**Background**

A rental firm hires out packing cells to food and household-goods packers for their seasonal peaks. It needs a floor-standing six-axis handling arm with a pickup tool that lifts a row of six filled cartons off one conveyor and lays them down on another. Every few weeks a unit is craned onto a truck, bolted down at a new site and run by people who have never seen it.

**Goals**

- Pick six cartons at once. Each measures 200 × 90 × 74 mm and weighs 0.4 kg. They stand at 280 mm centres with a 200 × 90 face free.
- Carry 20 kg at the tool flange, tool included.
- Reach 1,500 mm from the swing axis to the wrist centre at every height from 900 to 1,500 mm.
- Serve conveyors on any side: a full circle with no dead sector.
- Make a loaded half-turn at full reach within 2 s.
- Return to a taught place within 0.5 mm.
- Drop nothing in a power cut, or when one carton of the row is missing.
- After a full-speed overrun of a main axis, need only parts that can be renewed on site.
- Remember all axis positions through six months unplugged.
- Offer ten spare wires and two air lines for the renter's own sensors, close to the forearm.

**Constraints**

- 150 units a year.
- Floor area within an 800 mm circle. No single lift above 300 kg.
- Tool flange to ISO 9409-1-50-4-M6, so that the firm's other tools fit.
- An existing separate cabinet supplies 200 V three-phase drives, 6.5 kW in all, and 24 V. Tool air comes at 6 bar from an overhead hose.
- IP54, in card dust and wiped-down halls.
- Wear parts must be exchangeable on site with hand tools.

The designer's answer:

## What the row of cartons asks of the arm

Six cartons weigh 2.4 kg. A tool that spans five pitches of 280 mm comes to about 12 kg, so 14.4 kg of the 20 kg is used. The hard cases are these:

- **Holding 20 kg at full stretch.** This sizes J2 and J3.
- **The half-turn at full reach.** This sizes J1, whose torque also twists the lower arm when that stands upright.
- **A long tool bar on a small wrist.** Its inertia is about 2.9 kg m².

Every kilogram at the wrist costs 16 N m at J2 (1.6 m × 9.81). The links beyond the shoulder are therefore aluminium. Base and turret are ductile iron.

## Choices that set the layout

The lower arm is 770 mm long. The forearm is 805 mm long and lies 170 mm above the elbow axis. The shoulder stands 195 mm out from the swing axis. Stretched, the wrist centre reaches 195 + 770 + √(170² + 805²) = 1,788 mm.

| Choice | Taken | Rejected, and why |
|---|---|---|
| Standing height | 920 mm pedestal, shoulder at 1,385 mm | Base on the floor: at 1,500 mm height the reach falls to 195 + √(1,593² − 1,035²) = 1,406 mm |
| Lower arm section | Closed box, 12 mm wall | Open-backed casting: J1's 2,400 N m peak gives 3 × 2,400,000 / (240 × 12²) ≈ 210 MPa of shear at the waist, above A356's shear yield of about 95 MPa |
| J1 motor | Beside the axis, with a gear pair | On the axis: it blocks the centre, and the harness must hang outside through a full circle |
| J1 end stop | Pin that swings aside by 24° | Fixed pin: pin and block, 26 + 34 mm at 194 mm radius, cost 18° of the circle |
| Vacuum source | Two ejectors on the tool | Pump at the base: 90 l/min through the wrist's 2.5 mm hose bore means about 300 m/s. Compressed air for the ejectors needs only 25 m/s |

In the closed box the same peak torque gives 2,400,000 / (2 × 6,000 × 8) = 25 MPa where the edge facets thin the wall to about 8 mm. The hatches raise this locally. I estimate 47 MPa at rated torque against a fatigue limit of 60, to be confirmed with strain gauges. That is a factor of 1.3, too little for a casting whose break would drop the load: before release the walls round the hatches must be thickened until the estimate is at most 60 / 1.5 = 40 MPa. By how much, and on which side, has to be worked out: inside, the harness passes close to the rim of the hatch over the J3 screws. Each kilogram added costs J2 up to 8 N m of its spare 70.

## Six drives against their loads

The static loads use estimated link masses. For J2: (28 × 0.35 + 32 × 0.85 + 11 × 1.35 + 4 × 1.6 + 20 × 1.82) × 9.81 ≈ 930 N m. For the wrist I take 20 kg centred like this tool, about 200 mm ahead of the J5 axis and 115 mm off J6, so up to 230 mm from the axes of J4 and J5.

| Axis | Needed, N m | Motor × ratio × efficiency | Reducer rating | Usable |
|---|---|---|---|---|
| J1 | 600, for the half-turn in 2 s | 8.6 × 124 × 0.8 | 980 | 850 |
| J2 | 930 | 11.9 × 121 × 0.8 | 1,000 | 1,000 |
| J3 | 330 | 3.8 × 132 × 0.8 | 420 | 400 |
| J4 | 45 | 1.27 × 75 × 0.7 | 76 | 66 |
| J5 | 45 | 0.64 × 100 × 0.75 | 52 | 48 |
| J6 | 23 | 1.27 × 50 × 0.7 | 33 | 33 |

J1 to J3 use cycloidal reducers whose own bearings carry the links. J4 to J6 use strain-wave units. At J1 the arm's overhang of about 1,100 N m plus J2's peak of 2,500 N m pulls 4 × 3,600 / (8 × 0.132 m) ≈ 14 kN on the worst of eight M12 screws, well below their preload of about 40 kN. The moment rating of the J1 bearings must be confirmed at ordering.

## A pedestal that does not lean

The column is a 335 × 8 mm tube. At full reach 1,100 N m tilts it by M L / (E I) = 4 × 10⁻⁵ rad, or 0.08 mm at the flange, before the six gussets help. The arm bolts to it with four M16 and two dowels, which also splits the load for the crane.

## Holding cartons when the power goes

Each carton hangs on four 26 mm cups rated at 18 N, 72 N in all. At full swing the outward pull is 0.4 kg × 3.3² × 2.2 m ≈ 10 N. The bar's hollow core is the vacuum gallery.

- Suction and supply valves are open without current.
- Non-return valves shut the gallery if the air fails.
- Each cup stem has a restrictor that shuts off an empty cup.

## Processes at 150 a year

Sand patterns and simple two-part moulds pay at this volume. Casting dies do not.

| Pieces | Material | Process, and what it asks |
|---|---|---|
| Base, turret | Ductile iron | Sand cast, milled, main pilots ground; draft from 1.2°, 3 mm stock |
| Lower arm, elbow, forearm tube, fork, connector box | A356 | Sand cast, milled |
| Pedestal | S235 | Laser-cut plate and sawn tube, welded; top ground and drilled after welding |
| Domes and covers | PC-ABS V0 | Injection moulded; 3 mm wall, 1° draft |
| Wrist body | 6061-T6 | Milled from bar |
| Gears | 16MnCr5 | Turned, hobbed, hardened |
| Cable tubes at J1 and J3, J4 shaft, stub, tool flange | C45 | Turned; seal tracks ground |
| J4 cable tube | 6061-T6 | Sawn |
| Stop pin; J3 stop | C45; 42CrMo4 | Sawn, then drilled or milled |
| J2 and J3 buffers | TPU | Sawn, milled |
| Flat covers; panel, port plate | 5052-H32; S235 | Laser cut |
| Gaskets | NBR, foam | Cut from sheet |
| Battery drawer | PA12 | Powder printed |
| Tool bar | 6063-T6 | Sawn profile |

Motors, reducers, belts, bearings, seals, connectors, valves, ejectors, cups and stems are bought.

## Wiring through six moving joints

The wires rise through a 38 mm bore in J1 and loop round J2 in a conduit. They run inside the lower arm and pass J3 through a 25 mm bore and J4 through 17.5 mm bushes. At J5 they wind round the axis in the right cheek. Only the tool's six wires cross J6, through its hollow motor. Air crosses J6 in a collar with two rotary seals.

The forearm has its own harness, which unplugs under the rear cover, because J5 wears it fastest. Seventeen user wires and two 6 mm air lines end at a plate on the elbow.

Two lithium cells back up the encoders: 2 × 2.4 Ah / (6 × 0.1 mA) = 8,000 h. Either cell holds the counts while the other is changed.

## Building and servicing it

1. Weld the pedestal, then finish its top.
2. Bolt the J1 reducer into the turret, lower it onto the base and screw it up from below. The base liner closes the opening once the harness is in.
3. Add the J2 drive and the lower arm, then the elbow with J3 and J4, then forearm and wrist.
4. Draw in and clip the harnesses, then close the covers.
5. Set the zeros with a 6 mm gauge pin, and lift the arm onto the pedestal.

## Verdict on each target

- **Six cartons, 280 mm centres:** met; six stations at 280 mm, whose cups span 90 × 61 mm of the 200 × 90 mm face.
- **20 kg:** **missed at the lower arm**, whose estimated factor against fatigue at the hatches is 1.3 where it needs 1.5. To be tested once its walls are thickened and the J1 bearing rating is confirmed. J1, J3, J4 and J6 suffice on paper. J2, at 93 % of its usable torque, and J5, at 94 %, rest on estimated masses: the parts must be weighed and both sums redone, and a drive that then falls short must grow.
- **Reach:** met; the worst is 1,712 mm against 1,500 mm, at 900 mm height.
- **Full circle:** met, ±180°, provided that the overhead hose hangs from a swivel, which the firm has yet to confirm.
- **Half-turn in 2 s:** met on paper. 850 N m / 190 kg m² = 4.5 rad/s², up to 190°/s, gives 1.7 s.
- **0.5 mm return:** to be tested.
- **No drops:** provided for; to be tested with the real cartons.
- **Overrun:** J1's pin folds and is renewed; to be tested. J2 meets TPU blocks, not yet shown to suffice: ½ × 123 kg m² × (3.58 rad/s)² ≈ 790 J over 20 mm means 39 kN on average, for which blocks, cast dog and abutment have to be worked out before release. **Missed at J3**, where an estimated 45 kN would mark the dog cast on the lower arm. Before release the dog needs a screwed-on steel shoe that takes the marks and is renewed on site; its seat and screws, and the holes for the stop's two pins in the cast elbow, have to be worked out for the 45 kN, and it costs J3 a little travel.
- **Six months' memory:** met, about 11 months on fresh cells.
- **Spare services:** met, 17 wires and two air lines.
- **Floor area:** met, 715 mm of 800 mm.
- **Lifts:** met by estimate, arm 230 kg and pedestal 243 kg, each under 300 kg.
- **Flange, 200 V, 24 V, 6.5 kW:** met; four M6 on a 50 mm circle, 24 V brakes and valves, and motors of 1.8 + 2.5 + 1.2 + 0.4 + 0.2 + 0.4 = 6.5 kW.
- **6 bar:** open; 4 m of 2.5 mm bore at 25 m/s loses about 1 bar, so the ejectors' suction at 5 bar has to be confirmed.
- **IP54:** to be tested.
- **Hand-tool service:** to be tried on the first unit.

Weak spots remain. The J5 harness bends to a 25 mm radius with no margin; its life has to be tested, and its renewal timed by that. The J2 conduit bends to about half its usual radius at the end of travel, and needs a longer loop, or J2 less travel. Both harnesses are wear parts. The long bar limits J6 to about (73 − 16) / 2.9 = 20 rad/s². The first castings of the base's foot and of the elbow behind its J4 flange should be sectioned for voids.

Three changes required before release are not yet in the model: it still has the tight bend of the J2 conduit, the unthickened walls round the lower arm's hatches, and the bare cast dog at J3 without its steel shoe, with the stop's pin holes in the elbow not yet worked out for the 45 kN.

design.py (build123d, millimetres) builds the pieces and their assembly, and ends with product, the parts list, where each made piece names the folder of its shop programs. Its other words: bodies: what moves as one, the first standing still; joins: how the copies of a body hold; joints: a tree, each at 0 in the pose drawn; couples: gears, screws, belts and cables; followers: pushed along until they touch; order: each copy with the way it comes from, and how far; show: about six seconds of the product at work; stands: false if it is held, hung or bolted down; mounted: what a wall, door or bench holds; pushed: stays until it is moved on; yearly: how many are made in a year; spec: the ratings, loads, sizes and flows of such a product; drives: what moves each axis; tools: tool points with their payload; harnesses: wires and cables with their ends, holds and runs, cut to length; tolerances: datums, sizes and fits that matter, by piece. Part 1 of 6:

FILE: design.py
"""Six-axis handling arm, 20 kg class, on a welded pedestal, with a six-station vacuum tool."""

import functools
import math
from bisect import bisect
from collections import namedtuple
from itertools import accumulate

from build123d import *


# ---- Axes. In each link x points along the link, y to the robot's left, z up.
PEDESTAL_H = 920
SHOULDER_X, SHOULDER_Z = 195, 465
ARM_L = 770
ELBOW_OFFSET = 170
FOREARM_L = 805
FLANGE_X = 100
J1_POSE, J2_POSE, J3_POSE = 65, 64, 89.5  # left of the front, forward of upright, down from stretched
TOOL_HEADING = 270
STOCK = 3  # machining stock on castings
LEAD_IN = 0.5  # chamfer of seats and spigots
DRAFT = 2
EDGE_BREAK, CAST_BREAK, BREAK_RUNOUT = 0.5, 1, 0.5  # chamfers of cut edges that a hand meets, on plates and beside cast skin; how far the cut runs on past the edge
RING_LEAD_IN, RING_LEAD_ANGLE = 2, 30  # length and slope of the ramp in a seat that an O-ring enters
DOWEL_PRESS, RING_PRESS, TUBE_PRESS, SLIP = 0.015, 0.006, 0.05, 0.02  # a bearing has one ring tight (k5, K6) and one that slides
STOP_PRESS = 0.03  # m6 in R7: nothing else keeps the stops' pins in
MILLED_PLAY = 0.1  # seats in aluminium that are too large to bore are milled, and so much wider; none centres a reducer's input
GAUGE_D = 6  # at the zero of each axis a gauge pin enters a hole or notch in both links
GASKET_T, GASKET_GAP, FOAM_T, FOAM_GAP = 1, 0.8, 3, 2  # rubber and foam gaskets, free and fitted
CORD, CORD_GAP = 2, 1.6  # O-rings of the grease rooms, free and fitted
RIDGE_D, RIDGE_H = 5, 0.9  # raised seams on castings and covers
LUG_T = 0.8  # ring terminals
Clip = namedtuple("Clip", "d screw run arc")  # rubber-lined P-clips, DIN 3016: bundle, from its middle to the screw, straight and angle of the liner
LARGE_CLIP, SMALL_CLIP = Clip(16, 15.5, 7, 294), Clip(8, 12.5, 4.7, 281)
CLIP_W, CLIP_T, CLIP_LINER, CLIP_LEGS = 12, 0.8, 1.5, 1.8

# ---- Pedestal
FLOOR_D, FLOOR_T = 715, 20
ANCHOR_CIRCLE, ANCHOR_SLOT = 610, (50, 18)  # M16 anchors
COLUMN_D, COLUMN_WALL = 335, 8
TOP_D, TOP_T, TOP_GRINDING = 580, 24.5, 0.5
VENT_D = 100  # grout and vent holes
COLUMN_H = PEDESTAL_H - FLOOR_T - TOP_T
GUSSETS, GUSSET_T, GUSSET_FOOT_R, GUSSET_TOP_R = 6, 12, 350, 286
GUSSET_HOLE_R = 260
GUSSET_HOLE_Z = {"A": (415, 522), "B": (522, 667), "C": (415,), "D": (415, 647, 667)}
MANIFOLD_SIZE, MANIFOLD_R, MANIFOLD_Z, MANIFOLD_PITCH = (75, 25, 140), 248, 625, 26
GALLERY_X = 58

# ---- Base and connector box; +x is the rear
BASE_D, BASE_H, BASE_WALL = 350, 167, 20
FOOT_T, FOOT_PITCH, FOOT_WAIST, LUG_W = 20, 320, 186, 62
FOOT_PAD_AT, FOOT_PAD_SIZE, FOOT_BEAD_D = (134, 188), (42, 36), 7
BASE_DOWELS = [(-115, -158), (115, 158)]
DECK_Z, DECK_T = 56, 14
NECK_W, NECK_X, NECK_FLANGE, NECK_BLEND = 250, 215, 16, 4
BOX_W, BOX_H, BOX_L, BOX_Z, BOX_WALL = 300, 130, 66, 75, 6
WINDOW_Y, WINDOW_SIZE = -45, (120, 96)
PANEL_T = 4
PANEL_X = NECK_X + BOX_L + 2 * GASKET_GAP + PANEL_T
HEAVY_Y, HEAVY_CUTOUT, HEAVY_SCREWS, MODULE_SIZE = (-105, -42), (35, 66), (32, 83), (34, 14.6)  # heavy-duty housing, size 10B, for three modules
PANEL_SCREWS = [(x, k * (BOX_H / 2 - 9)) for x in (-74, 8, 84) for k in (-1, 1)] + [(i * (BOX_W / 2 - 9), k * 40) for i in (-1, 1) for k in (-1, 1)]
USER_AT, SPARE_AT, AIR_AT, EARTH_AT, HATCH_AT = (48, -28), (52, 24), [(80, -30), (98, -30)], (120, -42), (116, 20)  # on the panel
HATCH_SIZE, HATCH_T = (36, 76), 3
SOCKET_D, SOCKET_PITCH = 24, 27
BOARD_SIZE, BOARD_T, BOARD_AT, BOARD_HOLES, BOARD_LIFT = (60, 44), 1.6, (56, 100), (52, 36), 8
CELL_D, CELL_L, CELL_Z, HOLDER_SIZE = 14.5, 50.5, 8.5, (57, 17, 11)  # ER14505 in an AA holder
HATCH_WINDOW, DRAWER_WEB_X, HOLDER_DEPTHS = (26, 58.5), 7, (14, 32)
BASE_EARTH_AT = (110, 36)
STOP_R, STOP_BLOCK_X, STOP_BLOCK, STOP_BLOCK_TOP, J1_GAUGE_Z = 194, 197, 28, 190, 178  # the base's block stops the turret's pin, and guides the gauge pin
STOP_BLOCK_W, STOP_FOOT, STOP_WEB_TOP = 34, (56, 12), 163  # the block has a flared foot, so wide and high, and a web ties it to the drum
STOP_PIN_D, STOP_PIN_Z = 26, (162, 281)  # an overrun folds the pin, which is then renewed
STOP_FLAT_X, STOP_FLAT, GAUGE_FLAT, FLAT_CORNER = 235, 15, 9, 6.5  # milled flats from which the axle's and the gauge pin's holes are drilled
STOP_PIVOT_Z, STOP_STEP_Z, STOP_AXLE, STOP_SWING = 270, 240, (12, 55), 24  # the pin swings aside before it bears, so that J1 turns a full circle
RIM_SEAL = (324, 6.5, 8)  # V-ring between base and turret: seat, section and fitted height
LINER_D, LINER_T, LINER_CIRCLE = 348, 4, 332  # closes the base, and the harness glides on it

# ---- Turret
TURRET_ROWS = [  # z, rear, front, left and right half width, how much it narrows to the front
    (172, -171, 171, 171, 171, 0), (198, -183, 186, 177, 177, 0.02), (230, -194, 210, 177, 173, 0.07), (275, -200, 246, 165, 152, 0.16),
    (325, -198, 278, 140, 120, 0.27), (375, -190, 298, 106, 84, 0.38), (420, -180, 307, 72, 66, 0.45), (460, -170, 308, 50, 52, 0.5)]
CROWN_ROWS = [(-215, 262), (-165, 342), (-115, 373), (-60, 388), (10, 393), (90, 393), (170, 398), (250, 420), (330, 456)]  # x, height of the ridge
CROWN_RIGHT_R, CROWN_LEFT_R, CREASE = 260, 680, 2.5
BOWL_BEAD = [(-180, 227), (-168, 225), (-140, 223), (-90, 221), (-40, 220), (10, 220), (72, 224), (144, 242), (199, 270), (247, 313), (280, 366)]  # x, z
BOWL_BEAD_D, BOWL_BEAD_SUNK = 14, 4
BOWL_RIDGE = [(247, 319), (242, 323), (230, 331), (218, 339), (213, 342)]  # x, z
DOME_RIDGE = [(60, 87), (50, 87), (15, 89), (-20, 90), (-60, 89), (-90, 87), (-115, 84), (-135, 79), (-150, 73), (-157, 69)]  # x, y
TURRET_WALL, TURRET_FLOOR, SKIRT_D = 14, 180, 262
SEAM_X, SEAM_Z, SEAM_TILT = 78, 329, 10  # front edge and slope of the dome's seam
DOME_FILLET, SHUT_OFF_LAND, SHUT_OFF_DRAFT = 3, 8, 5  # inside the crease; the dome's core runs on past its open front, and ends leaning
DOME_SCREWS = [(-24, 114), (-24, -94), (-159, 116), (-159, -100)]
SHOULDER_D, SHOULDER_LEFT, SHOULDER_RIGHT = 234, 34, -61
J2_MOTOR_Y, J2_POCKET_D = -22, 178
CAP_END, CAP_ROOT_D, CAP_END_D, CAP_FLANGE, CAP_CIRCLE = 228, 196, 134, 8, 213
RIM_BOSS_X, RIM_BOSS_Y, RIM_BOSS_Z, RIM_BOSS_SIZE = 45, 186, 236, (30, 84)
RIM_PAD_AT, RIM_PAD_SIZE = (0, 182, 213), (24, 20)
LOOP_PORT, HOSE_PORT = (0, -166, 278), (-145, -152, 242)
GLAND_THREAD, GLAND_BORE, GLAND_H, CONDUIT_D, UNION_H, HOSE_D = 32, 26, 26, 36, 40, 28
TURRET_CLIP_Y = -98
HOSE_WAY = [(-160, -262, 268), (-150, -294, 364), (-100, -290, 500), (-58, -290, 630), (-66, -290, 760), (-94, -290, 950), (-84, -290, 1080), (-86, -290, 1190),
            (-56, -290, 1290), (10, -290, 1370)]
J2_GREASE_R = 74
J2_GAUGE_R, SHOULDER_LUG_R, SHOULDER_LUG_D = 123, 129, 28
J2_BUFFER, J2_BUFFER_FLOOR = (25, 56, 50), 12  # polyurethane block: radial, axial, length, and what is left under its screw's head
J2_BUFFER_R, J2_BUFFER_Y, J2_BUFFER_ANGLES, J2_STROKE, J2_ABUTMENT_R = 129.5, -92, (207, 283), 20, 152  # the dog has made its stroke at these angles
COVER_WALL, MOULD_DRAFT = 3, 1
POST_WALL, POST_FOOT, WELL_L = 2, 4, 115  # screw posts of the covers

# ---- Lower arm
ARM_ROWS = [  # x, right, left, bottom, top, fullness
    (0, -196, -124, -101, 86, 5), (120, -199, -124, -86, 84, 5), (260, -202, -126, -63, 81, 5), (400, -200, -126, -54, 80, 5),
    (520, -186, -119, -53, 80, 5), (620, -162, -98, -57, 80, 5), (700, -141, -70, -66, 76, 5), (770, -122, -62, -72, 72, 5),
    (806, -113, -62, -62, 62, 5), (828, -107, -62, -43, 43, 5), (839, -104, -62, -21, 21, 5), (842, -103, -62, -9, 9, 5)]
ARM_WALL = 12
HUB_D, HUB_END_D, HUB_END, HUB_SKIRT_D, HUB_WINDOW_D, HUB_WEB, HUB_CIRCLE = 230, 186, -203, 214, 148, 20, 168
ARM_HATCH_Y, ARM_HATCH_TILT, ARM_HATCH_D, ARM_RIM = -127, 15, 128, 12  # over the J3 screws; from there to the hub the section is closed
HAND_HOLE_X, HAND_HOLE_Y, HAND_HOLE_D, ARM_CLIP_Y = 430, -198, 44, -148  # to reach the harness clip
TIP_D, ARM_TIP_WEB = 142, 14
OVALS = [(248, -130, 11, 0, (76, 54)), (321, -130, 12, 0, (24, 62)), (516, -123, 12, 7, (76, 54))]  # x, y, z, slant, size
ARM_FACET = (26, 16)  # along both edges of the inner face
ARM_RIDGES = [((25, -64, 112), (25, -117, 111)), ((25, -118, 111), (25, -201, 91)), ((788, -56, 69), (788, -101, 69))]  # seams over hub and tip
J2_DOG_R, J2_DOG_W = 138, 30
J3_DOG_R, J3_DOG_W, J3_DOG_Y, J3_DOG_ROOT, J3_BUTTRESS_W, J3_GAUGE_R = (72, 104), 32, -51, -70, 100, 92
J3_DOG_SLOPE = (8, 11)  # radial and axial: the dog passes under the elbow's J4 barrel
ARM_CLAMP_AT, TIP_CLAMP_AT = (112, -64), (690, 26)  # x, z of plugged clamping holes
J2_RING, J3_RING = (136, 96, 5), (92, 60, 4)  # steel pressure rings under the output screws
HUB_CLIP_AT, HUB_SPACER_L, ARM_EARTH_AT = (35, -19), 20, (-27, 27)  # x, z on the hub's web
SHEET_T = 2

# ---- Elbow
ELBOW_D, ELBOW_LEFT, ELBOW_RIGHT = 200, 80, -22
BARREL_D, BARREL_END, ELBOW_WALL = 174, 246, 7
WEB_ROWS = [(-40, (88, -20), (155, 55), (234, 102)), (0, (92, -30), (160, 45), (240, 92)), (79, (88, -25), (139, 86), (234, 134))]  # y, three points of the lower edge
REAR_X, REAR_TILT, REAR_RISE = -25, 20, 36
REAR_FOOT, REAR_BACKING_D = 106, 18  # lower edge of the milled rear face, and the rib that backs it inside the J3 barrel
REAR_RADII = [87, 88, 91, 92, 91, 88, 87, 88, 90, 99, 108, 93]  # of the rear cover, each 30 degrees from the left side over the top
REAR_BAND_Y, REAR_BAND_W, BEAD = 22, 32, 1.2  # height of bands and beads on the covers
DOME_END, DOME_END_D, DOME_EDGE, DOME_CIRCLE, DOME_FLAT_D, DOME_COLLAR = 192, 184, 42, 158, 98, 8
ELBOW_PAD_ANGLE, ELBOW_PAD_ARC, ELBOW_PAD_Y = 145, 18, 60
J3_STOP_R, J3_STOP_L, J3_STOP_T, J3_STOP_ANGLE, J3_STOP_DOWEL = (70, 85, 103), 100, 26, 186.5, (10, 30)  # radii: over the reducer's flange, beside it, outside
J3_POST_R, J3_POST_SIZE, J3_BUFFER_R, J3_BUFFER_W, J3_BUFFER_T = 90, (22, 16, 4), (76, 104), (28, 51), 20  # a polyurethane wedge round the stop's post
J3_MOTOR_Y, J3_MOTOR_ANGLE = 32, 40
PORT_AT, PORT_Y, PORT_SIZE = (66, 172), 108, (90, 64)
SERVICE_AT, SERVICE_D, SERVICE_Y = (83, 202), 128, -88
RIB_X, RIB_W, RIB_L, RIB_FOOT, RIB_TOP, RIB_THREAD_Y = (68, 132), 22, 92, 142, 264, 34
RIB_BOSS_D, RIB_BOSS_L = 18, 23  # inside, where the service room lies under a rib's thread
J4_SEAT_X, J4_PLATE_X, J4_PLATE_T = 222, 45, 8
J4_LUGS, REAR_POSTS, J4_TAB_AT = [(-43, -9), (-27, 35), (27, 35)], [(-52, 16), (52, 16)], (-54, -2)  # y, z from the J4 axis

# ---- Forearm and wrist
FOREARM_D, FOREARM_ROOT_D, FOREARM_JOINT, FOREARM_WALL = 106, 166, 395, 7
FOREARM_SEAM = 514
SPIGOT_D, SPIGOT_L, SEAM_GAP, JOINT_BORE, TUBE_FLANGE, FORK_FLANGE, JACK_CIRCLE = 98, 5, 0.5, 56, 18, 14, 34  # the joint's inner flanges
JOINT_DOWEL_R, JOINT_DOWEL_ANGLE = 43, 12
FORK_ROWS = [(FOREARM_JOINT, 53, 53, 2), (455, 53, 53, 2), (FOREARM_SEAM, 53, 53, 2), (555, 56, 53, 2.4), (590, 71, 54, 4), (630, 80, 55, 7), (700, 80, 55, 8),
             (FOREARM_L, 80, 55, 8), (826, 80, 51, 8), (844, 80, 39, 8), (856, 80, 21, 8), (860, 80, 7, 8)]  # x, half width, half height, fullness
FORK_GAP, FORK_THROAT, FORK_THROAT_R, THROAT_WALL, SCOOP_X, SCOOP_Z = 108, 672, 42, 8, 626, (47, 57)
CHEEK_FLOOR, CHEEK_Y, CHEEK_POCKET, SIDE_COVER_Y, SIDE_COVER_W, SIDE_CROWN_W, SIDE_RIB_W = 62, 72, 95, 93, 102, 48, 28
CHEEK_POSTS = [(690, 0), (743, 0)]  # between the belt's runs, and inside the harness loop
FORK_TAB_AT, FORK_CLIP_AT, FORK_SPACER_L = (668, -20), (720, 17), 10  # x, z of their screws
FORK_PAD_AT, FORK_PAD_SIZE = (627, 50), (32, 14)
CHEEK_OVAL_AT, CHEEK_OVAL_SIZE, SIDE_SEAM_X = (735, -20), (60, 28), 612
WRIST_LEFT, WRIST_RIGHT, WRIST_H, WRIST_R, WRIST_BACK, WRIST_FRONT, WRIST_WALL = 48, -52, 94, 14, -42, 54, 14
WRIST_ROOM, WRIST_COVER_END = (81, 74), -92
WRIST_LEDGE, WRIST_CLIP_R, WRIST_CLIP_ANGLE, WRIST_SPACER_L = (2, -31, -2), 14.5, 55, 30  # corner of the ledge from which the harness clip stands through the stub
FLANGE_D, FLANGE_T, FLANGE_CIRCLE, FLANGE_PILOT = 63, 22, 50, 31.5  # ISO 9409-1-50-4-M6
FLANGE_SOCKET, FLANGE_SOCKET_DEPTH = 14, 9  # thread and seat of the tool's M8 socket, under the pilot
AIR_D, AIR_ANGLE, AIR_X, PORT_SEAL = 3, 202.5, 86.5, (7, 1.2)  # rotary air feed through J6
GLIDE_SEAL, GLIDE_PITCH = (67.9, 2.2), 9.4  # ISO 7425-2 grooves of its two rotary seals

# ---- Drives, all
Motor = namedtuple("Motor", "side circle screw pilot pilot_h flange length encoder shaft shaft_l key key_top bore", defaults=(0,))
J1_MOTOR = Motor(130, 145, 8, 110, 5, 12, 165, 30, 22, 44, 6, 13.5)
J2_MOTOR = J1_MOTOR._replace(length=205)
J3_MOTOR = Motor(80, 90, 6, 70, 2.5, 8, 145, 26, 19, 32, 6, 12)
WRIST_MOTOR = Motor(60, 70, 4, 50, 2.5, 6, 120, 24, 14, 26, 5, 9)
J4_MOTOR = WRIST_MOTOR._replace(screw=5)
J5_MOTOR = WRIST_MOTOR._replace(length=102)
J6_MOTOR = WRIST_MOTOR._replace(shaft=16, key_top=10, bore=7)  # the tool's wires pass through it
SOCKET_OFFSET = 10  # power and encoder sockets, each side of the motor's middle
# The flange seats on z = 0 and the output looks along +z.
Reducer = namedtuple("Reducer", "d flange circle count screw pilot back nose out_d out_z out_circle out_count out_screw bore in_d in_z in_circle dowel_r sunk", defaults=(0,))
J1_REDUCER = Reducer(250, 24, 230, 12, 10, 199, 18, 199, 176, 48, 132, 8, 12, 52, 88, -34, 70, 76)
J2_REDUCER = Reducer(208, 22, 190, 16, 8, 160, 20, 172, 150, 52, 116, 12, 10, 30, 36, -29, 0, 62)
J3_REDUCER = Reducer(165, 16, 152, 12, 6, 135, 18, 138, 112, 36, 76, 12, 8, 34, 56, -20, 46, 48)
J4_REDUCER = Reducer(147, 11, 132, 12, 5, 115, 32.5, 115, 97, 29, 72, 6, 8, 36, 56, -39.5, 47, 36)
J5_REDUCER = Reducer(93, 10, 82, 8, 5, 0, 0, 72, 54, 28, 30, 6, 6, 0, 14, -16, 0, 21, sunk=5)  # the belt passes over its screws
J6_REDUCER = J5_REDUCER._replace(pilot=J6_MOTOR.pilot, back=5, out_circle=44, out_count=8, out_screw=5, bore=20, in_d=30, in_z=-8, sunk=0)  # one bore centres it and its motor
CYCLOIDAL = (J1_REDUCER, J2_REDUCER, J3_REDUCER)
ARM_DOWEL, WRIST_DOWEL = (8, 16), (5, 10)  # a diamond pin clocks each link on its reducer, and leaves the centring to the pilot
DIAMOND_LAND, DIAMOND_FIT = 0.15, 0.01  # width of its two lands, in diameters; they are ground to g6
DOWEL_POSITION = 0.05  # of the J1 pin's hole, from the pilot
GREASE_D, GREASE_SEAL = 6, (9, 1.2)
HUB_L = 16  # of the J6 wave generator
RECESS, WRIST_RECESS = 3, 4  # depth of the pilots that take the outputs of J1 to J3, and of J4 to J6
CASE_GROOVE_Z, CASE_GROOVE_DEPTH, CASE_RINGS = -8, 1.5, (192, 155, 130)  # for the O-ring of a cycloidal reducer, which is stretched into it from these free bores
Gears = namedtuple("Gears", "module pinion wheel width hub_d length")
J1_GEARS, J3_GEARS = Gears(2, 21, 71, 20, 36, 36), Gears(1.5, 24, 46, 14, 31, 28)
BACKLASH, KEY_PLAY = 0.1, 0.3
J1_MOTOR_R, J3_MOTOR_R = (g.module * (g.pinion + g.wheel) / 2 for g in (J1_GEARS, J3_GEARS))
J1_SEAL, J3_SEAL = (45, 62, 8), (30, 40, 7)
J4_BEARING, J5_BEARING = (30, 42, 7), (50, 65, 7)
BELT_PITCH, PULLEY_RIMS = 3, 5  # HTD 3M; a pulley is so much wider than its belt
Belt = namedtuple("Belt", "driven driver centres teeth width")
J4_BELT, J5_BELT = Belt(48, 32, 53.45, 76, 15), Belt(40, 40, 177, 158, 9)
J4_BELT_X, J5_BELT_Y = 23.5, 81
J4_MOTOR_ANGLE = 13  # off the elbow's middle, so that motor and plate slide straight out at the rear
PARALLEL_KEY_B, PARALLEL_KEY_H, PARALLEL_KEY_L, PARALLEL_KEY_CHAMFER, J4_KEY_SEAT = 3, 3, 16, 0.2, 1.8  # DIN 6885 A, as deep as the hollow shaft allows
J5_MOTOR_X, J5_PLATE_T, J5_PLATE_SCREWS = FOREARM_L - J5_BELT.centres, 5, [(-38, 0), (38, 24), (38, -24)]
GUARD_D, GUARD_WALL, GUARD_START, GUARD_PLAY = 21, 1.5, 4, 1.5
BUSH_D, BUSH_BORE, BUSH_NOSE, BUSH_SOCKET, BUSH_PRESS = 30, 17.5, 7, 8, 0.2  # bell mouths over both ends of the J4 tube
TAB_L, TAB_W, TAB_NECK, TAB_TIE = 40, 16, 9, 28  # cable tabs
BRACKET_FOOT, BRACKET_H, SPACER_L = 20, 44, 60
MAST_X, MAST_W, MAST_FOOT, MAST_H = 31, 64, 36, 112
VALVE_SIZE, VALVE_Z, VALVE_SCREW_Y, MAST_SCREW_Y = (56, 22, 18), 50, 14, 24

# ---- Tool
TOOL_PLATE_T, TOOL_PLATE_W, TOOL_PLATE_FOOT, TOOL_PLATE_LOW = 20, 180, 110, -38
BAR_W, BAR_H, BAR_L, BAR_Z, BAR_GALLERY_D = 80, 40, 1530, 90, 8.8  # slot 8
BAR_X = FLANGE_X + TOOL_PLATE_T + BAR_W / 2
BAR_LIP, BAR_CAP_T, BAR_CAP_PEG = 3, 4, (6.82, 8)
STATIONS, STATION_PITCH = 6, 280
STATION_SIZE, STATION_T, STATION_SLOT, STATION_SCREW_Y = (120, 150), 8, (104, 10.5), 42
CUP_Y, CUP_Z, CUP_D, CUP_H, CUP_BORE = 32, (165, 200), 26, 18, 7.7
RISER_Y = 6
CARTON_SIZE, CARTON_X, CARTON_Z = (74, 200, 90), 290, 180
EJECTOR_Y, EJECTOR_SIZE, EJECTOR_SCREWS = 300, (44, 56, 18), [(-12, 0), (12, 0)]
EJECTOR_PORTS, VACUUM_Y = {"air": 0, "socket": 18, "vacuum": 36}, 240  # heights on its inner end; where its hose enters the bar
HANGER_W, HANGER_DROP, HANGER_SCREW_Y = 38, 98, 11.5
FITTING_H, MOUNT_H, MOUNT_Y, CABLE_MOUNT_AT = 12, 4, 170, (31, 130)

# ---- Screws
G18, G38 = 9.73, 16.66  # G1/8 and G3/8
PITCH = {3: 0.5, 4: 0.7, 5: 0.8, 6: 1, 8: 1.25, 10: 1.5, 12: 1.75, 14: 1, 16: 2, 25: 1.5, 32: 1.5, G18: 0.907, G38: 1.337}
CLEAR = {3: 3.4, 4: 4.5, 5: 5.5, 6: 6.6, 8: 9, 10: 11, 12: 13.5, 16: 18}
HEAD = {3: 5.5, 4: 7, 5: 8.5, 6: 10, 8: 13, 10: 16, 12: 18, 16: 24}
KEY = {3: 2.5, 4: 3, 5: 4, 6: 5, 8: 6, 10: 8, 12: 10, 16: 14}


# ======================================================================== Features
X, Y, Z, ORIGIN = Vector(1, 0, 0), Vector(0, 1, 0), Vector(0, 0, 1), Vector(0, 0, 0)
ADD, CUT, COMMON = Mode.ADD, Mode.SUBTRACT, Mode.INTERSECT
Pocket = namedtuple("Pocket", "name floor outline height cored island fit ramp", defaults=(None, None, False, False))  # milled from its floor upward; fit: H7; ramp: for an O-ring
Holes = namedtuple("Holes", "name points way d depth kind through", defaults=("drill", False))  # kind: drill (140 degree point), twist (118), flat, sink, ream or tap
Undercut = namedtuple("Undercut", "name floor bore d width")  # the back of an inner flange, faced through its bore
Break = namedtuple("Break", "name floor edge size")  # a chamfer along a line or arc on the face "floor", with the metal on its left
Cover = namedtuple("Cover", "body screws rim stand_off fluted", defaults=(0, False))  # body(0) is its outside, body(wall) the room in it
# outside, inside: (diameter, up to z) from z = 0; grooves in the bore: (z, width, diameter); taper: of a seal's lead-in at the top; bell: radius of the mouth at z = 0
Turned = namedtuple("Turned", "outside inside grooves taper bell", defaults=((), 0, 0))


def plane(origin, way, x=None):
    way = Vector(way)
    return Plane(origin=Vector(origin), x_dir=x or (Y if abs(way.X) > 0.9 and abs(way.Y) < 1e-9 else X - way * way.X), z_dir=way)


def polar(r, angle):
    return r * math.cos(math.radians(angle)), r * math.sin(math.radians(angle))


def spots(on, points):
    return [on.from_local_coords((*p, 0)) for p in points]


def ring(centre, way, circle, count, start=0):
    return spots(plane(centre, way), [polar(circle / 2, start + 360 * k / count) for k in range(count)])


def corners(w, h, at=(0, 0)):
    return [(at[0] + i * w / 2, at[1] + j * h / 2) for i, j in ((1, 1), (-1, 1), (-1, -1), (1, -1))]


def circle(d, at=(0, 0)):
    with BuildSketch() as sketch, Locations(at):
        Circle(d / 2)
    return sketch.face()


def oblong(w, h, r=0, at=(0, 0)):
    with BuildSketch() as sketch, Locations(at):
        if 2 * r >= min(w, h):
            SlotOverall(max(w, h), min(w, h), rotation=90 * (h > w))
        elif r:
            RectangleRounded(w, h, r)
        else:
            Rectangle(w, h)
    return sketch.face()


def outline(points):
    """A polygon of (x, y) or (x, y, corner radius)."""
    if sum(a[0] * b[1] - a[1] * b[0] for a, b in zip(points, [*points[1:], points[0]])) < 0:
        points = points[::-1]
    with BuildSketch() as sketch:
        Polygon(*[p[:2] for p in points], align=None)
        for x, y, r in (p for p in points if len(p) == 3):
            fillet(sketch.vertices().sort_by_distance((x, y, 0))[0], r)
    return sketch.face()


def teardrop(r0, r1, length):
    """A circle at the origin and one at -length, joined by their tangents."""
    angle = 90 + math.degrees(math.asin((r0 - r1) / length))
    (x0, y0), (x1, y1) = polar(r0, angle), polar(r1, angle)
    with BuildSketch() as sketch:
        with BuildLine():
            ThreePointArc((x0, -y0), (r0, 0), (x0, y0))
            Line((x0, y0), (x1 - length, y1))
            ThreePointArc((x1 - length, y1), (-length - r1, 0), (x1 - length, -y1))
            Line((x1 - length, -y1), (x0, -y0))
        make_face()
    return sketch.face()


def bow(r, width, angle):
    """A slot along an arc about the origin, with its middle on +x."""
    with BuildSketch() as sketch:
        SlotArc(Edge.make_three_point_arc(polar(r, -angle / 2), (r, 0), polar(r, angle / 2)), width)
    return sketch.face()


def prism(on, sketch, height, mode=ADD, taper=0):
    if taper:
        face = on * sketch
        way = on.z_dir * height
        add(Solid.extrude_taper(face if face.normal_at().dot(way) > 0 else -face, way, taper), mode=mode)
    else:
        extrude(on * sketch, amount=height, dir=on.z_dir, mode=mode)


def rod(origin, way, d, length, mode=ADD):
    add(Solid.make_cylinder(d / 2, length, plane(origin, way)), mode=mode)


def spun(points, origin=ORIGIN, way=Z, mode=ADD):
    """Revolves the section (radius, height[, corner radius]) about an axis."""
    revolve(plane(origin, way).location * (Plane.XZ * outline(points)), Axis(origin, way), mode=mode)


def hexagon(origin, way, flats, length, mode=ADD):
    prism(plane(origin, way), outline([polar(flats / math.sqrt(3), 60 * k) for k in range(6)]), length, mode)


def seat(name, centre, way, d, height, cored=0, island=0, fit=False, ramp=False):
    return Pocket(name, plane(centre, way), circle(d), height, circle(cored) if cored else None, circle(island) if island else None, fit, ramp)


def mouth(cut):
    """Length of a seat's lead-in, and its angle to the axis."""
    return (RING_LEAD_IN, RING_LEAD_ANGLE) if cut.ramp else (LEAD_IN, 45)


def rim_break(name, centre, way, d, size, start=0, end=360):
    return Break(name, plane(centre, way), Edge.make_circle(d / 2, start_angle=start, end_angle=end), size)


def relieve(on, d, length):
    """Leaves of a pin on this plane a diamond, with its two round lands on the y axis."""
    land = DIAMOND_LAND * d / 2
    y = math.sqrt((d / 2) ** 2 - land ** 2)
    for k in (-1, 1):
        prism(on, outline([(k * x, v) for x, v in ((land / 2, y + land), (land + y / 2, 0), (land / 2, -y - land), (d, -d), (d, d))]), length, CUT)


def clip_height(clip):
    return clip.d / 2 + CLIP_LINER + CLIP_T


def notch(name, root, outward, way, depth):
    """A zero notch, open outward from its root in the face that looks this way."""
    return Pocket(name, plane(root - way * depth, way, outward), oblong(24, GAUGE_D, GAUGE_D, (12, 0)), depth + STOCK)


def dowel_of(unit):
    return ARM_DOWEL if unit in CYCLOIDAL else WRIST_DOWEL


def dowel_seat(name, unit, centre, way, fit=-DOWEL_PRESS, through=False):
    d, length = dowel_of(unit)
    return Holes(name, ring(centre, way, 2 * unit.dowel_r, 1), way, d + fit, through or length / 2, "ream", bool(through))


def grease_outlet(name, unit, centre, way, radial, depth, rim):
    """From the reducer's output through the link to a plug outside, so that new grease must pass the whole reducer."""
    inlet, plug = centre + radial * unit.dowel_r, centre - way * depth + radial * rim
    length = rim - unit.dowel_r + 4
    return [Holes(f"{name} O-ring", [inlet], way, *GREASE_SEAL, "flat"), Holes(f"{name} mouth", [inlet], way, GREASE_D, depth + 1),
            Holes(f"{name} way", [plug], radial, 7 if length < 80 else 8.8, length, "twist"), Holes(f"{name} plug", [plug], radial, G18, 10, "tap")]


def drill_size(holes):
    if holes.kind == "ream":
        return round(holes.d - 0.3, 1)
    return round((holes.d - (PITCH[holes.d] if holes.kind == "tap" else 0)) * 20) / 20


def sink_d(holes):
    return round(2.07 * holes.d, 1)


def drilled_depth(holes):
    """To the end of the full diameter: a blind tap or reamer needs room under it."""
    return holes.depth + (0 if holes.through else {"tap": 3 * PITCH.get(holes.d, 0), "ream": 2}.get(holes.kind, 0))


def machine(cuts):
    """Takes pockets, seats, holes and chamfers out of the part that is being built."""
    for cut in cuts:
        if isinstance(cut, Undercut):
            prism(cut.floor, circle(cut.d), -cut.width, CUT)
            continue
        if isinstance(cut, Break):
            edge, depth = cut.floor * cut.edge, cut.size + BREAK_RUNOUT
            vee = Plane(edge @ 0, (edge % 0).cross(cut.floor.z_dir), -(edge % 0)) * outline([(BREAK_RUNOUT + k * 2 * depth, depth if k else -depth) for k in (-1, 0, 1)])
            add(Solid.extrude(vee, edge @ 1 - edge @ 0) if edge.geom_type == GeomType.LINE else
                Solid.revolve(vee, round(math.degrees(edge.length / edge.radius)), Axis(edge.arc_center, cut.floor.z_dir)), mode=CUT)
            continue
        if isinstance(cut, Pocket):
            prism(cut.floor, Face(cut.outline.outer_wire(), [cut.island.outer_wire()]) if cut.island else cut.outline, cut.height, CUT)
            if cut.fit and not cut.island:
                r, (length, angle) = cut.outline.edge().radius, mouth(cut)
                add(Solid.make_cone(r, r + length * math.tan(math.radians(angle)), length, cut.floor.offset(cut.height - length)), mode=CUT)
            continue
        r, deep = drill_size(cut) / 2, drilled_depth(cut)
        section = [(0, 0), (cut.d / 2, 0), (cut.d / 2, -cut.depth)]
        if cut.kind == "sink":  # ISO 10642
            section = [(0, 1), (sink_d(cut) / 2 + 1, 1), (r, r - sink_d(cut) / 2), (r, -cut.depth)]
        if cut.through or cut.kind == "flat":
            section += [(0, -cut.depth)]
        else:
            section = (section + [(r, -cut.depth)] if cut.kind in ("tap", "ream") else section[:2]) + [(r, -deep), (0, -deep - r * math.tan(math.radians(31 if cut.kind == "twist" else 20)))]
        hole = Solid.revolve(Plane.XZ * outline(section), 360, Axis.Z)
        add([plane(p, cut.way).location * hole for p in cut.points], mode=CUT)


def table(*cuts):
    return {cut.name: cut for cut in cuts}


def stepped(steps, side):
    """(radius, z) along the outside (side 1) or the bore (side -1) of a turned piece, with a lead-in at each edge."""
    points, z, last, edge = [], 0, None, 0.5
    for k, (d, end) in enumerate(steps):
        r, after = d / 2, steps[k + 1][0] / 2 if k + 1 < len(steps) else None
        points += [(r - side * edge, z), (r, z + edge)] if last is None or side * (r - last) > edge else [(r, z + (abs(r - last) < 0.1))]
        points += [(r, end - edge), (r - side * edge, end)] if after is None or side * (r - after) > edge else [(r, end)]
        z, last = end, r
    return points


def profile(piece):
    """The outside and the bore, with the 20 degree lead-in of DIN 3760 and the bell mouth."""
    outside, inside = stepped(piece.outside, 1), stepped(piece.inside, -1)
    if piece.taper:
        r, top = outside[-2][0], outside[-1][1]
        outside[-2:] = [(r, top - round(piece.taper / math.tan(math.radians(20)), 1)), (r - piece.taper, top)]
    if piece.bell:
        inside[:2] = [(inside[1][0] + piece.bell, 0), (inside[1][0], piece.bell)]
    return outside, inside


def turn(piece):
    outside, inside = profile(piece)
    if piece.bell:
        inside[:2] = [(inside[1][0], 0, piece.bell)]
    spun(outside + inside[::-1])
    for z, width, d in piece.grooves:
        rod(Z * (z - width / 2), Z, d, width, CUT)


def plate(sketch, thickness, holes=(), windows=(), cuts=()):
    """A flat piece on z = 0; holes: (diameter, points)."""
    with BuildPart() as part:
        with BuildSketch():
            add(sketch)
            for window in windows:
                add(window, mode=CUT)
            for d, points in holes:
                with Locations(*[tuple(p)[:2] for p in points]):
                    Circle(d / 2, mode=CUT)
        extrude(amount=thickness)
        machine(cuts)
    return part.part


def flare(screws, wall, start, length, fluted):
    """The tapered well over each screw of a cover, or with a wall the post round it. A fluted one is open to the side."""
    r, solids = HEAD[screws.d] / 2 + 1.25 + wall, []
    for p in screws.points:
        on = plane(p + screws.way * start, screws.way, Z * math.copysign(1, p.Z) if fluted else None)
        solids.append(Solid.extrude_taper(on * oblong(2 * r + 12, 2 * r, r, (6, 0)), screws.way * length, -MOULD_DRAFT) if fluted else
                      Solid.make_cone(r, r + length * math.tan(math.radians(MOULD_DRAFT)), length, on))
    return solids


def posts(cover, length=WELL_L):
    return flare(cover.screws, POST_WALL, 0 if cover.stand_off else FOAM_GAP, length, cover.fluted)


def feet(cover):
    """What stands through the gasket: the screws clamp these, and so set its squeeze."""
    r = HEAD[cover.screws.d] / 2 + 0.25
    return posts(cover, cover.stand_off + FOAM_GAP) if cover.stand_off else [Solid.make_cone(r, r + 0.1, FOAM_GAP, plane(p, cover.screws.way)) for p in cover.screws.points]


def wells(cover):
    holes = [Solid.make_cylinder(CLEAR[cover.screws.d] / 2, POST_FOOT + 1, plane(p, cover.screws.way)) for p in cover.screws.points]
    return [hole.fuse(well) for hole, well in zip(holes, flare(cover.screws, 0, POST_FOOT, WELL_L, cover.fluted))]


def moulding(cover):
    with BuildPart() as room:
        add(cover.body(COVER_WALL))
        add(posts(cover), mode=CUT)
    with BuildPart() as part:
        add(cover.body(0))
        add(room.part, mode=CUT)
        split(bisect_by=cover.rim.offset(FOAM_GAP))
        add(feet(cover))
        add(wells(cover), mode=CUT)
    return part.part


def make_rim_gasket(cover, rim=None):
    """Self-adhesive foam in the shape of a cover's edge."""
    on = (rim or cover.rim).offset(FOAM_GAP)
    edge = max((face for face in on.to_local_coords(moulding(cover)).faces().filter_by(Plane.XY) if abs(face.center().Z) < 0.01), key=lambda face: face.area)
    holes = [] if rim or cover.stand_off else [(HEAD[cover.screws.d] + 1, [on.to_local_coords(p) for p in cover.screws.points])]
    return plate(edge, FOAM_T, holes)


def section(x, y0, y1, z0, z1, n):
    """The outline of a link across x. n: 2 an ellipse, 6 nearly square. Both halves lean in from z = 0 by the draft."""
    y, half, edges = (y0 + y1) / 2, (y1 - y0) / 2, []
    for high in (z1, z0):
        lean = math.tan(math.radians(DRAFT)) * abs(high) * min(n - 2, 1)
        turns = [k * math.pi / 200 for k in range(201)]
        rise = [abs(math.sin(t)) ** (2 / n) if 0 < k < 200 else 0 for k, t in enumerate(turns)]
        fine = [Vector(x, y + (half - lean * r) * math.copysign(abs(math.cos(t)) ** (2 / n), math.cos(t)), high * r) for t, r in zip(turns, rise)]
        run = [0, *accumulate((b - a).length for a, b in zip(fine, fine[1:]))]
        places = [(bisect(run, run[-1] * k / 16) - 1, run[-1] * k / 16) for k in range(1, 16)]
        points = [fine[0], *(fine[i] + (fine[i + 1] - fine[i]) * ((s - run[i]) / (run[i + 1] - run[i])) for i, s in places), fine[-1]]
        ways = [Vector(0, -lean, way * high).normalized() * (run[-1] / 16) for way in (1, -1)]
        edges.append(Edge.make_spline(points, ways, parameters=list(range(17)), scale=False))
    return Wire(edges)


def flowing(rows, count=26):
    """A smooth link through rows (x, y0, y1, z0, z1, n), lofted at even steps on curves that never overshoot them."""
    steps = [math.hypot(b[0] - a[0], max(abs(v - u) for u, v in zip(a[1:5], b[1:5]))) for a, b in zip(rows, rows[1:])]
    rates = [[(v - u) / h for u, v in zip(a, b)] for a, b, h in zip(rows, rows[1:], steps)]
    slopes = [rates[0], *([2 * p * q / (p + q) if p * q > 0 else 0 for p, q in zip(a, b)] for a, b in zip(rates, rates[1:])), rates[-1]]
    sections = []
    for i in range(count):
        s, k = i * sum(steps) / (count - 1), 0
        while k < len(steps) - 1 and s > steps[k]:
            s, k = s - steps[k], k + 1
        t, h = s / steps[k], steps[k]
        sections.append(section(*[(1 + 2 * t) * (1 - t) ** 2 * a + t * (1 - t) ** 2 * h * p + t * t * (3 - 2 * t) * b + t * t * (t - 1) * h * q
                                  for a, b, p, q in zip(rows[k], rows[k + 1], slopes[k], slopes[k + 1])]))
    return Solid.make_loft(sections)


def within(rows, wall):
    return [(x, y0 + wall, y1 - wall, z0 + wall, z1 - wall, n) for x, y0, y1, z0, z1, n in rows]


def ridge(body, points, way):
    """A raised seam over the points, on the side of a body that looks this way; it fades out at both ends."""
    hits = [max(body.find_intersection_points(Axis(p, way)), key=lambda hit: hit[0].dot(way)) for p in points]
    heights = [-RIDGE_H / 2, *[RIDGE_H] * (len(hits) - 2), -RIDGE_H / 2]
    path = Edge.make_spline([p - normal * (RIDGE_D / 2 - height) for (p, normal), height in zip(hits, heights)])
    return Solid.sweep(plane(path @ 0, path % 0) * circle(RIDGE_D), Wire([path]))


def hoop(points):
    return Wire([Edge.make_spline([Vector(p) for p in points], periodic=True, parameters=list(range(len(points) + 1)))])


# ======================================================================== Where the links stand
BASE = Pos(0, 0, PEDESTAL_H)
TURRET = BASE * Rot(0, 0, 180 + J1_POSE)
ARM = TURRET * Pos(SHOULDER_X, 0, SHOULDER_Z) * Rot(0, J2_POSE - 90, 0)
ELBOW = ARM * Pos(ARM_L, 0, 0) * Rot(0, J3_POSE, 0)
AIM = Plane(ELBOW.inverse() * Rot(0, 0, TOOL_HEADING)).x_dir
J4_POSE, J5_POSE = -math.degrees(math.atan2(AIM.Y, AIM.Z)), -math.degrees(math.acos(AIM.X))
FOREARM = ELBOW * Pos(0, 0, ELBOW_OFFSET) * Rot(J4_POSE, 0, 0)
WRIST = FOREARM * Pos(FOREARM_L, 0, 0) * Rot(0, J5_POSE, 0)
TOOL = Pos(WRIST.position) * Rot(0, 0, TOOL_HEADING)
J6_POSE = Plane(WRIST).y_dir.get_signed_angle(Plane(TOOL).y_dir, Plane(TOOL).x_dir)


def on_j2(y):
    return Vector(SHOULDER_X, y, SHOULDER_Z)


def on_j4(x, y=0, z=0):
    return Vector(x, y, ELBOW_OFFSET + z)


def on_j5(y):
    return Vector(FOREARM_L, y, 0)


# ======================================================================== Pedestal
FLOOR_CUTS = table(rim_break("upper rim", Z * FLOOR_T, Z, FLOOR_D, EDGE_BREAK))


def make_floor_plate():
    slots = [Rot(0, 0, 360 * k / GUSSETS) * oblong(*ANCHOR_SLOT, ANCHOR_SLOT[1] / 2, (ANCHOR_CIRCLE / 2, 0)) for k in range(GUSSETS)]
    return plate(circle(FLOOR_D), FLOOR_T, [(VENT_D, [ORIGIN])], slots, FLOOR_CUTS.values())


def make_column():
    return plate(circle(COLUMN_D), COLUMN_H, [(COLUMN_D - 2 * COLUMN_WALL, [ORIGIN])])


TOP_CUTS = table(
    Holes("base bolts", spots(Plane.XY.offset(TOP_T), corners(FOOT_PITCH, FOOT_PITCH)), Z, 16, TOP_T, "tap", True),
    Holes("dowels", spots(Plane.XY.offset(TOP_T), BASE_DOWELS), Z, 12 - DOWEL_PRESS, TOP_T, "ream", True))
TOP_BREAKS = table(rim_break("lower rim", ORIGIN, -Z, TOP_D, EDGE_BREAK), rim_break("upper rim", Z * TOP_T, Z, TOP_D, EDGE_BREAK))


def make_top_plate():
    return plate(circle(TOP_D), TOP_T, [(VENT_D, [ORIGIN])], cuts=(TOP_CUTS | TOP_BREAKS).values())


GUSSET_CORNERS = [(COLUMN_D / 2, 0), (GUSSET_FOOT_R, 0), (GUSSET_TOP_R, COLUMN_H), (COLUMN_D / 2, COLUMN_H)]
GUSSET_SLOPE = Vector(GUSSET_TOP_R - GUSSET_FOOT_R, COLUMN_H)
GUSSET_BREAKS = [Break(name, plane((*corner, z), GUSSET_SLOPE.cross(Z), GUSSET_SLOPE * way), Edge.make_line(ORIGIN, X * GUSSET_SLOPE.length), EDGE_BREAK)
                 for name, corner, z, way in (("front edge", GUSSET_CORNERS[1], 0, 1), ("rear edge", GUSSET_CORNERS[2], GUSSET_T, -1))]
GUSSET_CUTS = {kind: table(*GUSSET_BREAKS, Holes("service holes", [Vector(GUSSET_HOLE_R, z, GUSSET_T) for z in heights], Z, 6, GUSSET_T, "tap", True)) for kind, heights in GUSSET_HOLE_Z.items()}


def make_gusset(kind):
    return plate(outline(GUSSET_CORNERS), GUSSET_T, cuts=GUSSET_CUTS[kind].values())


MANIFOLD = Rot(0, 0, 30) * Pos(MANIFOLD_R, (GUSSET_T + MANIFOLD_SIZE[1]) / 2, FLOOR_T + MANIFOLD_Z)
MANIFOLD_CUTS = table(
    Holes("upper gallery", [Vector(GALLERY_X, 0, MANIFOLD_SIZE[2])], Z, 8, 72),
    Holes("top port", [Vector(GALLERY_X, 0, MANIFOLD_SIZE[2])], Z, G18, 9, "tap"),
    Holes("lower gallery", [Vector(GALLERY_X, 0, 0)], -Z, 8, 72),
    Holes("inlet", [Vector(GALLERY_X, 0, 0)], -Z, G18, 9, "tap"),
    Holes("outlets", [Vector(MANIFOLD_SIZE[0], 0, MANIFOLD_SIZE[2] / 2 + MANIFOLD_PITCH * k) for k in range(-2, 3)], X, G18, 13, "tap"),
    Holes("spare ports", [Vector(GALLERY_X, -MANIFOLD_SIZE[1] / 2, MANIFOLD_SIZE[2] / 2 + MANIFOLD_PITCH * (k - 1.5)) for k in range(4)], -Y, G18, 9, "tap"),
    Holes("screws", [Vector(GUSSET_HOLE_R - MANIFOLD_R, MANIFOLD_SIZE[1] / 2, z - MANIFOLD_Z) for z in GUSSET_HOLE_Z["D"][1:]], Y, CLEAR[6], MANIFOLD_SIZE[1], through=True))


def make_manifold():
    return plate(oblong(*MANIFOLD_SIZE[:2], at=(MANIFOLD_SIZE[0] / 2, 0)), MANIFOLD_SIZE[2], cuts=MANIFOLD_CUTS.values())


# ======================================================================== Base
REAR_WALL = plane((NECK_X, 0, BOX_Z), X)
PANEL = plane((PANEL_X, 0, BOX_Z), X)
BOX_SCREWS = corners(BOX_W - 20, BOX_H - 20)
DECK_UNDER, TURRET_RIM = DECK_Z - DECK_T, BASE_H + 4.5
J1_TUBE_SEAT = DECK_T - 2  # the foot is pressed in, and an O-ring under the reducer seals it
J1_TUBE_L = TURRET_FLOOR - DECK_Z + J1_TUBE_SEAT + 3
J1_TUBE = Turned([(70 + TUBE_PRESS, J1_TUBE_SEAT - CORD_GAP), (J1_SEAL[0], J1_TUBE_L)], [(38, J1_TUBE_L)], taper=1.75, bell=10)

BASE_CUTS = table(
    Holes("clamping holes", ring((0, 0, DECK_Z), Z, 250, 4, 45), Z, 9, DECK_T, through=True),
    Pocket("foot", plane(ORIGIN, -Z), oblong(440, 430, 30, (20, 0)), STOCK, circle(BASE_D - 50)),
    seat("liner", (0, 0, LINER_T + 0.5), -Z, LINER_D + 1, LINER_T + 0.5, BASE_D - 50),
    Holes("liner screws", ring((0, 0, LINER_T + 0.5), -Z, LINER_CIRCLE, 6, 30), -Z, 4, 9.5, "tap"),
    seat("under the deck", (0, 0, DECK_UNDER), -Z, 160, STOCK, 50),
    seat("rim", (0, 0, BASE_H), Z, BASE_D + 2, STOCK, BASE_D - 2 * BASE_WALL - 16),
    seat("deck", (0, 0, DECK_Z + RECESS), Z, 204, STOCK, 50),
    seat("reducer pilot", (0, 0, DECK_Z), Z, J1_REDUCER.out_d, RECESS, 50, fit=True),
    seat("cable tube seat", (0, 0, DECK_Z - J1_TUBE_SEAT), Z, 70, J1_TUBE_SEAT, 50, fit=True),
    Holes("reducer screws", ring((0, 0, DECK_Z), Z, J1_REDUCER.out_circle, J1_REDUCER.out_count, 22.5), Z, CLEAR[12], DECK_T, through=True),
    dowel_seat("J1 dowel", J1_REDUCER, Z * DECK_Z, Z),
    *grease_outlet("J1 outlet", J1_REDUCER, Z * DECK_Z, Z, Y, DECK_T / 2, BASE_D / 2),
    seat("rim seal seat", (0, 0, TURRET_RIM - RIM_SEAL[2]), Z, RIM_SEAL[0] + 40, BASE_H - TURRET_RIM + RIM_SEAL[2], island=RIM_SEAL[0]),
    Holes("J1 gauge", [Vector(STOP_BLOCK_X + STOP_BLOCK / 2, 0, J1_GAUGE_Z)], X, GAUGE_D, STOP_BLOCK, "ream", True),
    Holes("spot faces", spots(Plane.XY.offset(FOOT_T + 2), corners(FOOT_PITCH, FOOT_PITCH)), Z, 36, 4, "flat"),
    Holes("bolts", spots(Plane.XY.offset(FOOT_T - 2), corners(FOOT_PITCH, FOOT_PITCH)), Z, CLEAR[16], FOOT_T - 2, through=True),
    Holes("dowels", spots(Plane.XY, BASE_DOWELS), -Z, 12, FOOT_T, "ream", True),
    Holes("jacking holes", spots(Plane.XY, [(-x, y) for x, y in BASE_DOWELS]), -Z, 12, FOOT_T, "tap", True),
    *[Pocket(f"rear face, {half} half", plane((NECK_X + 11, 0, BOX_Z - way.Z), way), oblong(22, BOX_W + 30, 10.5), BOX_Z + 1, oblong(22, BOX_W + 40, at=(STOCK, 0)))
      for half, way in (("lower", -Z), ("upper", Z))],
    Holes("box screws", spots(REAR_WALL, BOX_SCREWS), X, 6, 10, "tap"),
    Holes("board spacers", spots(plane((NECK_X, 0, 0), X), corners(*BOARD_HOLES, BOARD_AT)), X, 3, 8, "tap"),
    Holes("earth", [Vector(NECK_X, *BASE_EARTH_AT)], X, 5, 11, "tap"),
    Holes("bracket", [Vector(NECK_X, WINDOW_Y + WINDOW_SIZE[0] / 2 + 7, 42)], X, 5, 10, "tap"))


@functools.cache
def base_skin():
    lug, inner, top = (FOOT_PITCH + LUG_W) / 2, (FOOT_PITCH - LUG_W) / 2, BOX_Z + BOX_H / 2
    corner = [(FOOT_WAIST, inner - 14, 20), (lug, inner + 4, 12), (lug, lug, 26), (inner + 4, lug, 12), (inner - 14, FOOT_WAIST, 20)]
    foot = [(*tuple(Vector(x, y).rotate(Axis.Z, 90 * k))[:2], r) for k in range(4) for x, y, r in corner]
    under, back, drum = Plane.XY.offset(-STOCK), NECK_X - NECK_FLANGE - 4, BASE_D / 2 - 3
    side = [(80, NECK_W / 2), (back, NECK_W / 2, 12), (back, BOX_W / 2 + 2.5, 9), (NECK_X + 16, BOX_W / 2 + 2.5)]
    with BuildPart() as neck:
        prism(under, outline(side + [(x, -y, *r) for x, y, *r in side[::-1]]), top + STOCK, taper=1.2)
        fillet(neck.edges().group_by(Axis.Z)[-1], NECK_BLEND)
    with BuildPart() as blend:  # from the neck's top into the drum
        spun([(0, top - 1), (drum + 12, top - 1), (drum, top + 0.5, NECK_BLEND), (drum, top + 8), (0, top + 8)])
        prism(under, oblong(NECK_X, NECK_W - 18, at=(NECK_X / 2, 0)), BASE_H, COMMON, 1.2)
    with BuildPart() as skin:
        prism(under, outline(foot), FOOT_T + STOCK, taper=DRAFT)
        fillet(skin.edges().group_by(Axis.Z)[-1], 4)
        for p in corners(*(2 * v for v in FOOT_PAD_AT)):
            prism(under, oblong(*FOOT_PAD_SIZE, 10, p), FOOT_T + STOCK - 1, taper=DRAFT)
        for k in (-1, 1):
            prism(Plane.XY.offset(FOOT_T - 2), oblong(2 * FOOT_PAD_AT[0] - FOOT_PAD_SIZE[0], FOOT_BEAD_D + 2, 4, (0, k * (FOOT_WAIST - 9))), 4.5, taper=25)
        spun([(0, -STOCK), (BASE_D / 2 + 9, -STOCK), (BASE_D / 2 + 8, FOOT_T + 1), (BASE_D / 2, FOOT_T + 4, 6), (BASE_D / 2 - 3, BASE_H + STOCK), (0, BASE_H + STOCK)])
        add(neck.part)
        add(blend.part)
        prism(REAR_WALL.offset(STOCK), oblong(400, 300), 30, CUT)
        prism(Plane.XY.offset(top), oblong(STOP_BLOCK, STOP_BLOCK_W, 4, (STOP_BLOCK_X, 0)), STOP_BLOCK_TOP - top, taper=DRAFT)
        add(Solid.make_loft([(Pos(STOP_BLOCK_X - STOP_BLOCK / 2, 0, z) * oblong(2 * STOP_BLOCK + longer, w, r)).outer_wire()
                             for z, longer, w, r in ((top, 6, STOP_FOOT[0], 12), (top + STOP_FOOT[1], 0.5, STOP_BLOCK_W + 2, 4), (STOP_WEB_TOP, 0, STOP_BLOCK_W - 0.5, 4))], ruled=True))
    return skin.part


@functools.cache
def base_room():
    r = BASE_D / 2 - BASE_WALL
    with BuildPart() as room:
        spun([(0, -10), (r, -10), (r, DECK_UNDER, 10), (90, DECK_UNDER), (85, DECK_UNDER - STOCK), (32, DECK_UNDER - STOCK), (32, DECK_Z + STOCK), (82, DECK_Z + STOCK),
              (85, DECK_Z + RECESS + STOCK), (100, DECK_Z + RECESS + STOCK), (103, DECK_Z), (r, DECK_Z, 10), (r - 3, BASE_H + 10), (0, BASE_H + 10)])
        rod((0, 102, DECK_Z - DECK_T / 2), Y, 22, 60, CUT)  # round the grease outlet
        prism(plane((108, 0, 68), X), oblong(NECK_W - 2 * BASE_WALL, 116, 12), NECK_X - NECK_FLANGE - 108)
        prism(REAR_WALL.offset(10), oblong(*WINDOW_SIZE, 12, (WINDOW_Y, -4)), -40)
    return room.part


def casting(skin, room, cuts):
    with BuildPart() as part:
        add(skin)
        add(room, mode=CUT)
        machine(cuts.values())
    return part.part


def make_base():
    return casting(base_skin(), base_room(), BASE_CUTS)


LINER_CUTS = table(Holes("screws", ring(Z * LINER_T, Z, LINER_CIRCLE, 6, 30), Z, CLEAR[4], LINER_T, "sink", True))


def make_base_liner():
    return plate(circle(LINER_D), LINER_T, cuts=LINER_CUTS.values())


BOX_CUTS = table(
    Pocket("base side", plane(ORIGIN, -Z), oblong(BOX_W + 14, BOX_H + 14, 12), STOCK, oblong(BOX_W - 50, BOX_H - 50)),
    Pocket("panel side", Plane.XY.offset(BOX_L), oblong(BOX_W + 14, BOX_H + 14, 12), STOCK, oblong(BOX_W - 50, BOX_H - 50)),
    Holes("wells", spots(Plane.XY.offset(BOX_L), BOX_SCREWS), Z, 11, BOX_L - 22, "flat"),
    Holes("screws", spots(Plane.XY, BOX_SCREWS), -Z, CLEAR[6], 22, through=True),
    Holes("panel screws", spots(Plane.XY.offset(BOX_L), PANEL_SCREWS), Z, 4, 10, "tap"))


@functools.cache
def box_skin():
    with BuildPart() as skin:
        prism(Plane.XY.offset(-STOCK), oblong(BOX_W + 2, BOX_H + 2, 8), BOX_L + 2 * STOCK, taper=1.2)
    return skin.part


def box_opening():
    with BuildSketch() as opening:
        RectangleRounded(BOX_W - 2 * BOX_WALL, BOX_H - 2 * BOX_WALL, 4)
        with Locations(*BOX_SCREWS):
            Circle(10, mode=CUT)
        with Locations(*PANEL_SCREWS):
            Circle(7, mode=CUT)
    return opening.face()


@functools.cache
def box_room():
    with BuildPart() as room:
        prism(Plane.XY.offset(-10), box_opening(), BOX_L + 20)
    return room.part


def make_box_gasket():
    return plate(oblong(BOX_W - 2, BOX_H - 2, 6), GASKET_T, [(CLEAR[6], BOX_SCREWS), (CLEAR[4], PANEL_SCREWS)], [box_opening()])


def make_connector_box():
    return casting(box_skin(), box_room(), BOX_CUTS)


HATCH_SCREWS = [(0, k * (HATCH_SIZE[1] / 2 - 5)) for k in (-1, 1)]
PANEL_CUTS = table(
    Holes("connectors", spots(Plane.XY.offset(PANEL_T), [p for y in HEAVY_Y for p in corners(*HEAVY_SCREWS, (y, 0))]), Z, 4, PANEL_T, "tap", True),
    Holes("socket", spots(Plane.XY.offset(PANEL_T), corners(SOCKET_PITCH, SOCKET_PITCH, USER_AT)), Z, 3, PANEL_T, "tap", True),
    Holes("hatch", spots(plane((*HATCH_AT, PANEL_T), Z), HATCH_SCREWS), Z, 3, PANEL_T, "tap", True),
    Holes("air", spots(Plane.XY.offset(PANEL_T), AIR_AT), Z, G18, PANEL_T, "tap", True),
    Holes("earth", [Vector(*EARTH_AT, PANEL_T)], Z, 5, PANEL_T, "tap", True))


def make_panel():
    windows = [oblong(*HEAVY_CUTOUT, 3, (y, 0)) for y in HEAVY_Y] + [oblong(*HATCH_WINDOW, 2, HATCH_AT)]
    holes = [(CLEAR[4], PANEL_SCREWS), (SOCKET_D, [USER_AT, SPARE_AT])]
    return plate(oblong(BOX_W - 2, BOX_H - 2, 6), PANEL_T, holes, windows, PANEL_CUTS.values())


def make_battery_drawer():
    """The cover carries both cells on a web, and brings them out with it."""
    with BuildPart() as drawer:
        add(plate(oblong(*HATCH_SIZE, 3), HATCH_T, [(CLEAR[3], HATCH_SCREWS)]))
        prism(Plane.XY, oblong(HATCH_T, HOLDER_SIZE[0], 1, (DRAWER_WEB_X + HATCH_T / 2, 0)), -HOLDER_DEPTHS[-1] - HOLDER_SIZE[1] / 2)
    return drawer.part


def make_drawer_gasket():
    return plate(oblong(*HATCH_SIZE, 3), GASKET_T, [(CLEAR[3], HATCH_SCREWS)], [oblong(*HATCH_WINDOW, 2)])


def make_battery_board():
    return plate(oblong(*BOARD_SIZE), BOARD_T, [(3.2, corners(*BOARD_HOLES))])


def make_cell_holder():
    with BuildPart() as holder:
        prism(Plane.XY, oblong(*HOLDER_SIZE[:2], 1), HOLDER_SIZE[2])
        rod((-CELL_L / 2, 0, CELL_Z), X, CELL_D, CELL_L, CUT)
    return holder.part


# ======================================================================== Turret
SEAM = Plane(Pos(SEAM_X, 0, SEAM_Z) * Rot(0, -SEAM_TILT, 0))
DOME_FRONT = Plane(SEAM.location * Rot(0, -90 - MOULD_DRAFT, 0))
SKIRT_Z = DECK_Z + J1_REDUCER.out_z
GEAR_ROOF = TURRET_FLOOR - 14
J1_MOTOR_AT = Vector(-J1_MOTOR_R, 0, TURRET_FLOOR)
SHOULDER_LUG = on_j2(0) + X.rotate(Axis.Y, -150) * SHOULDER_LUG_R
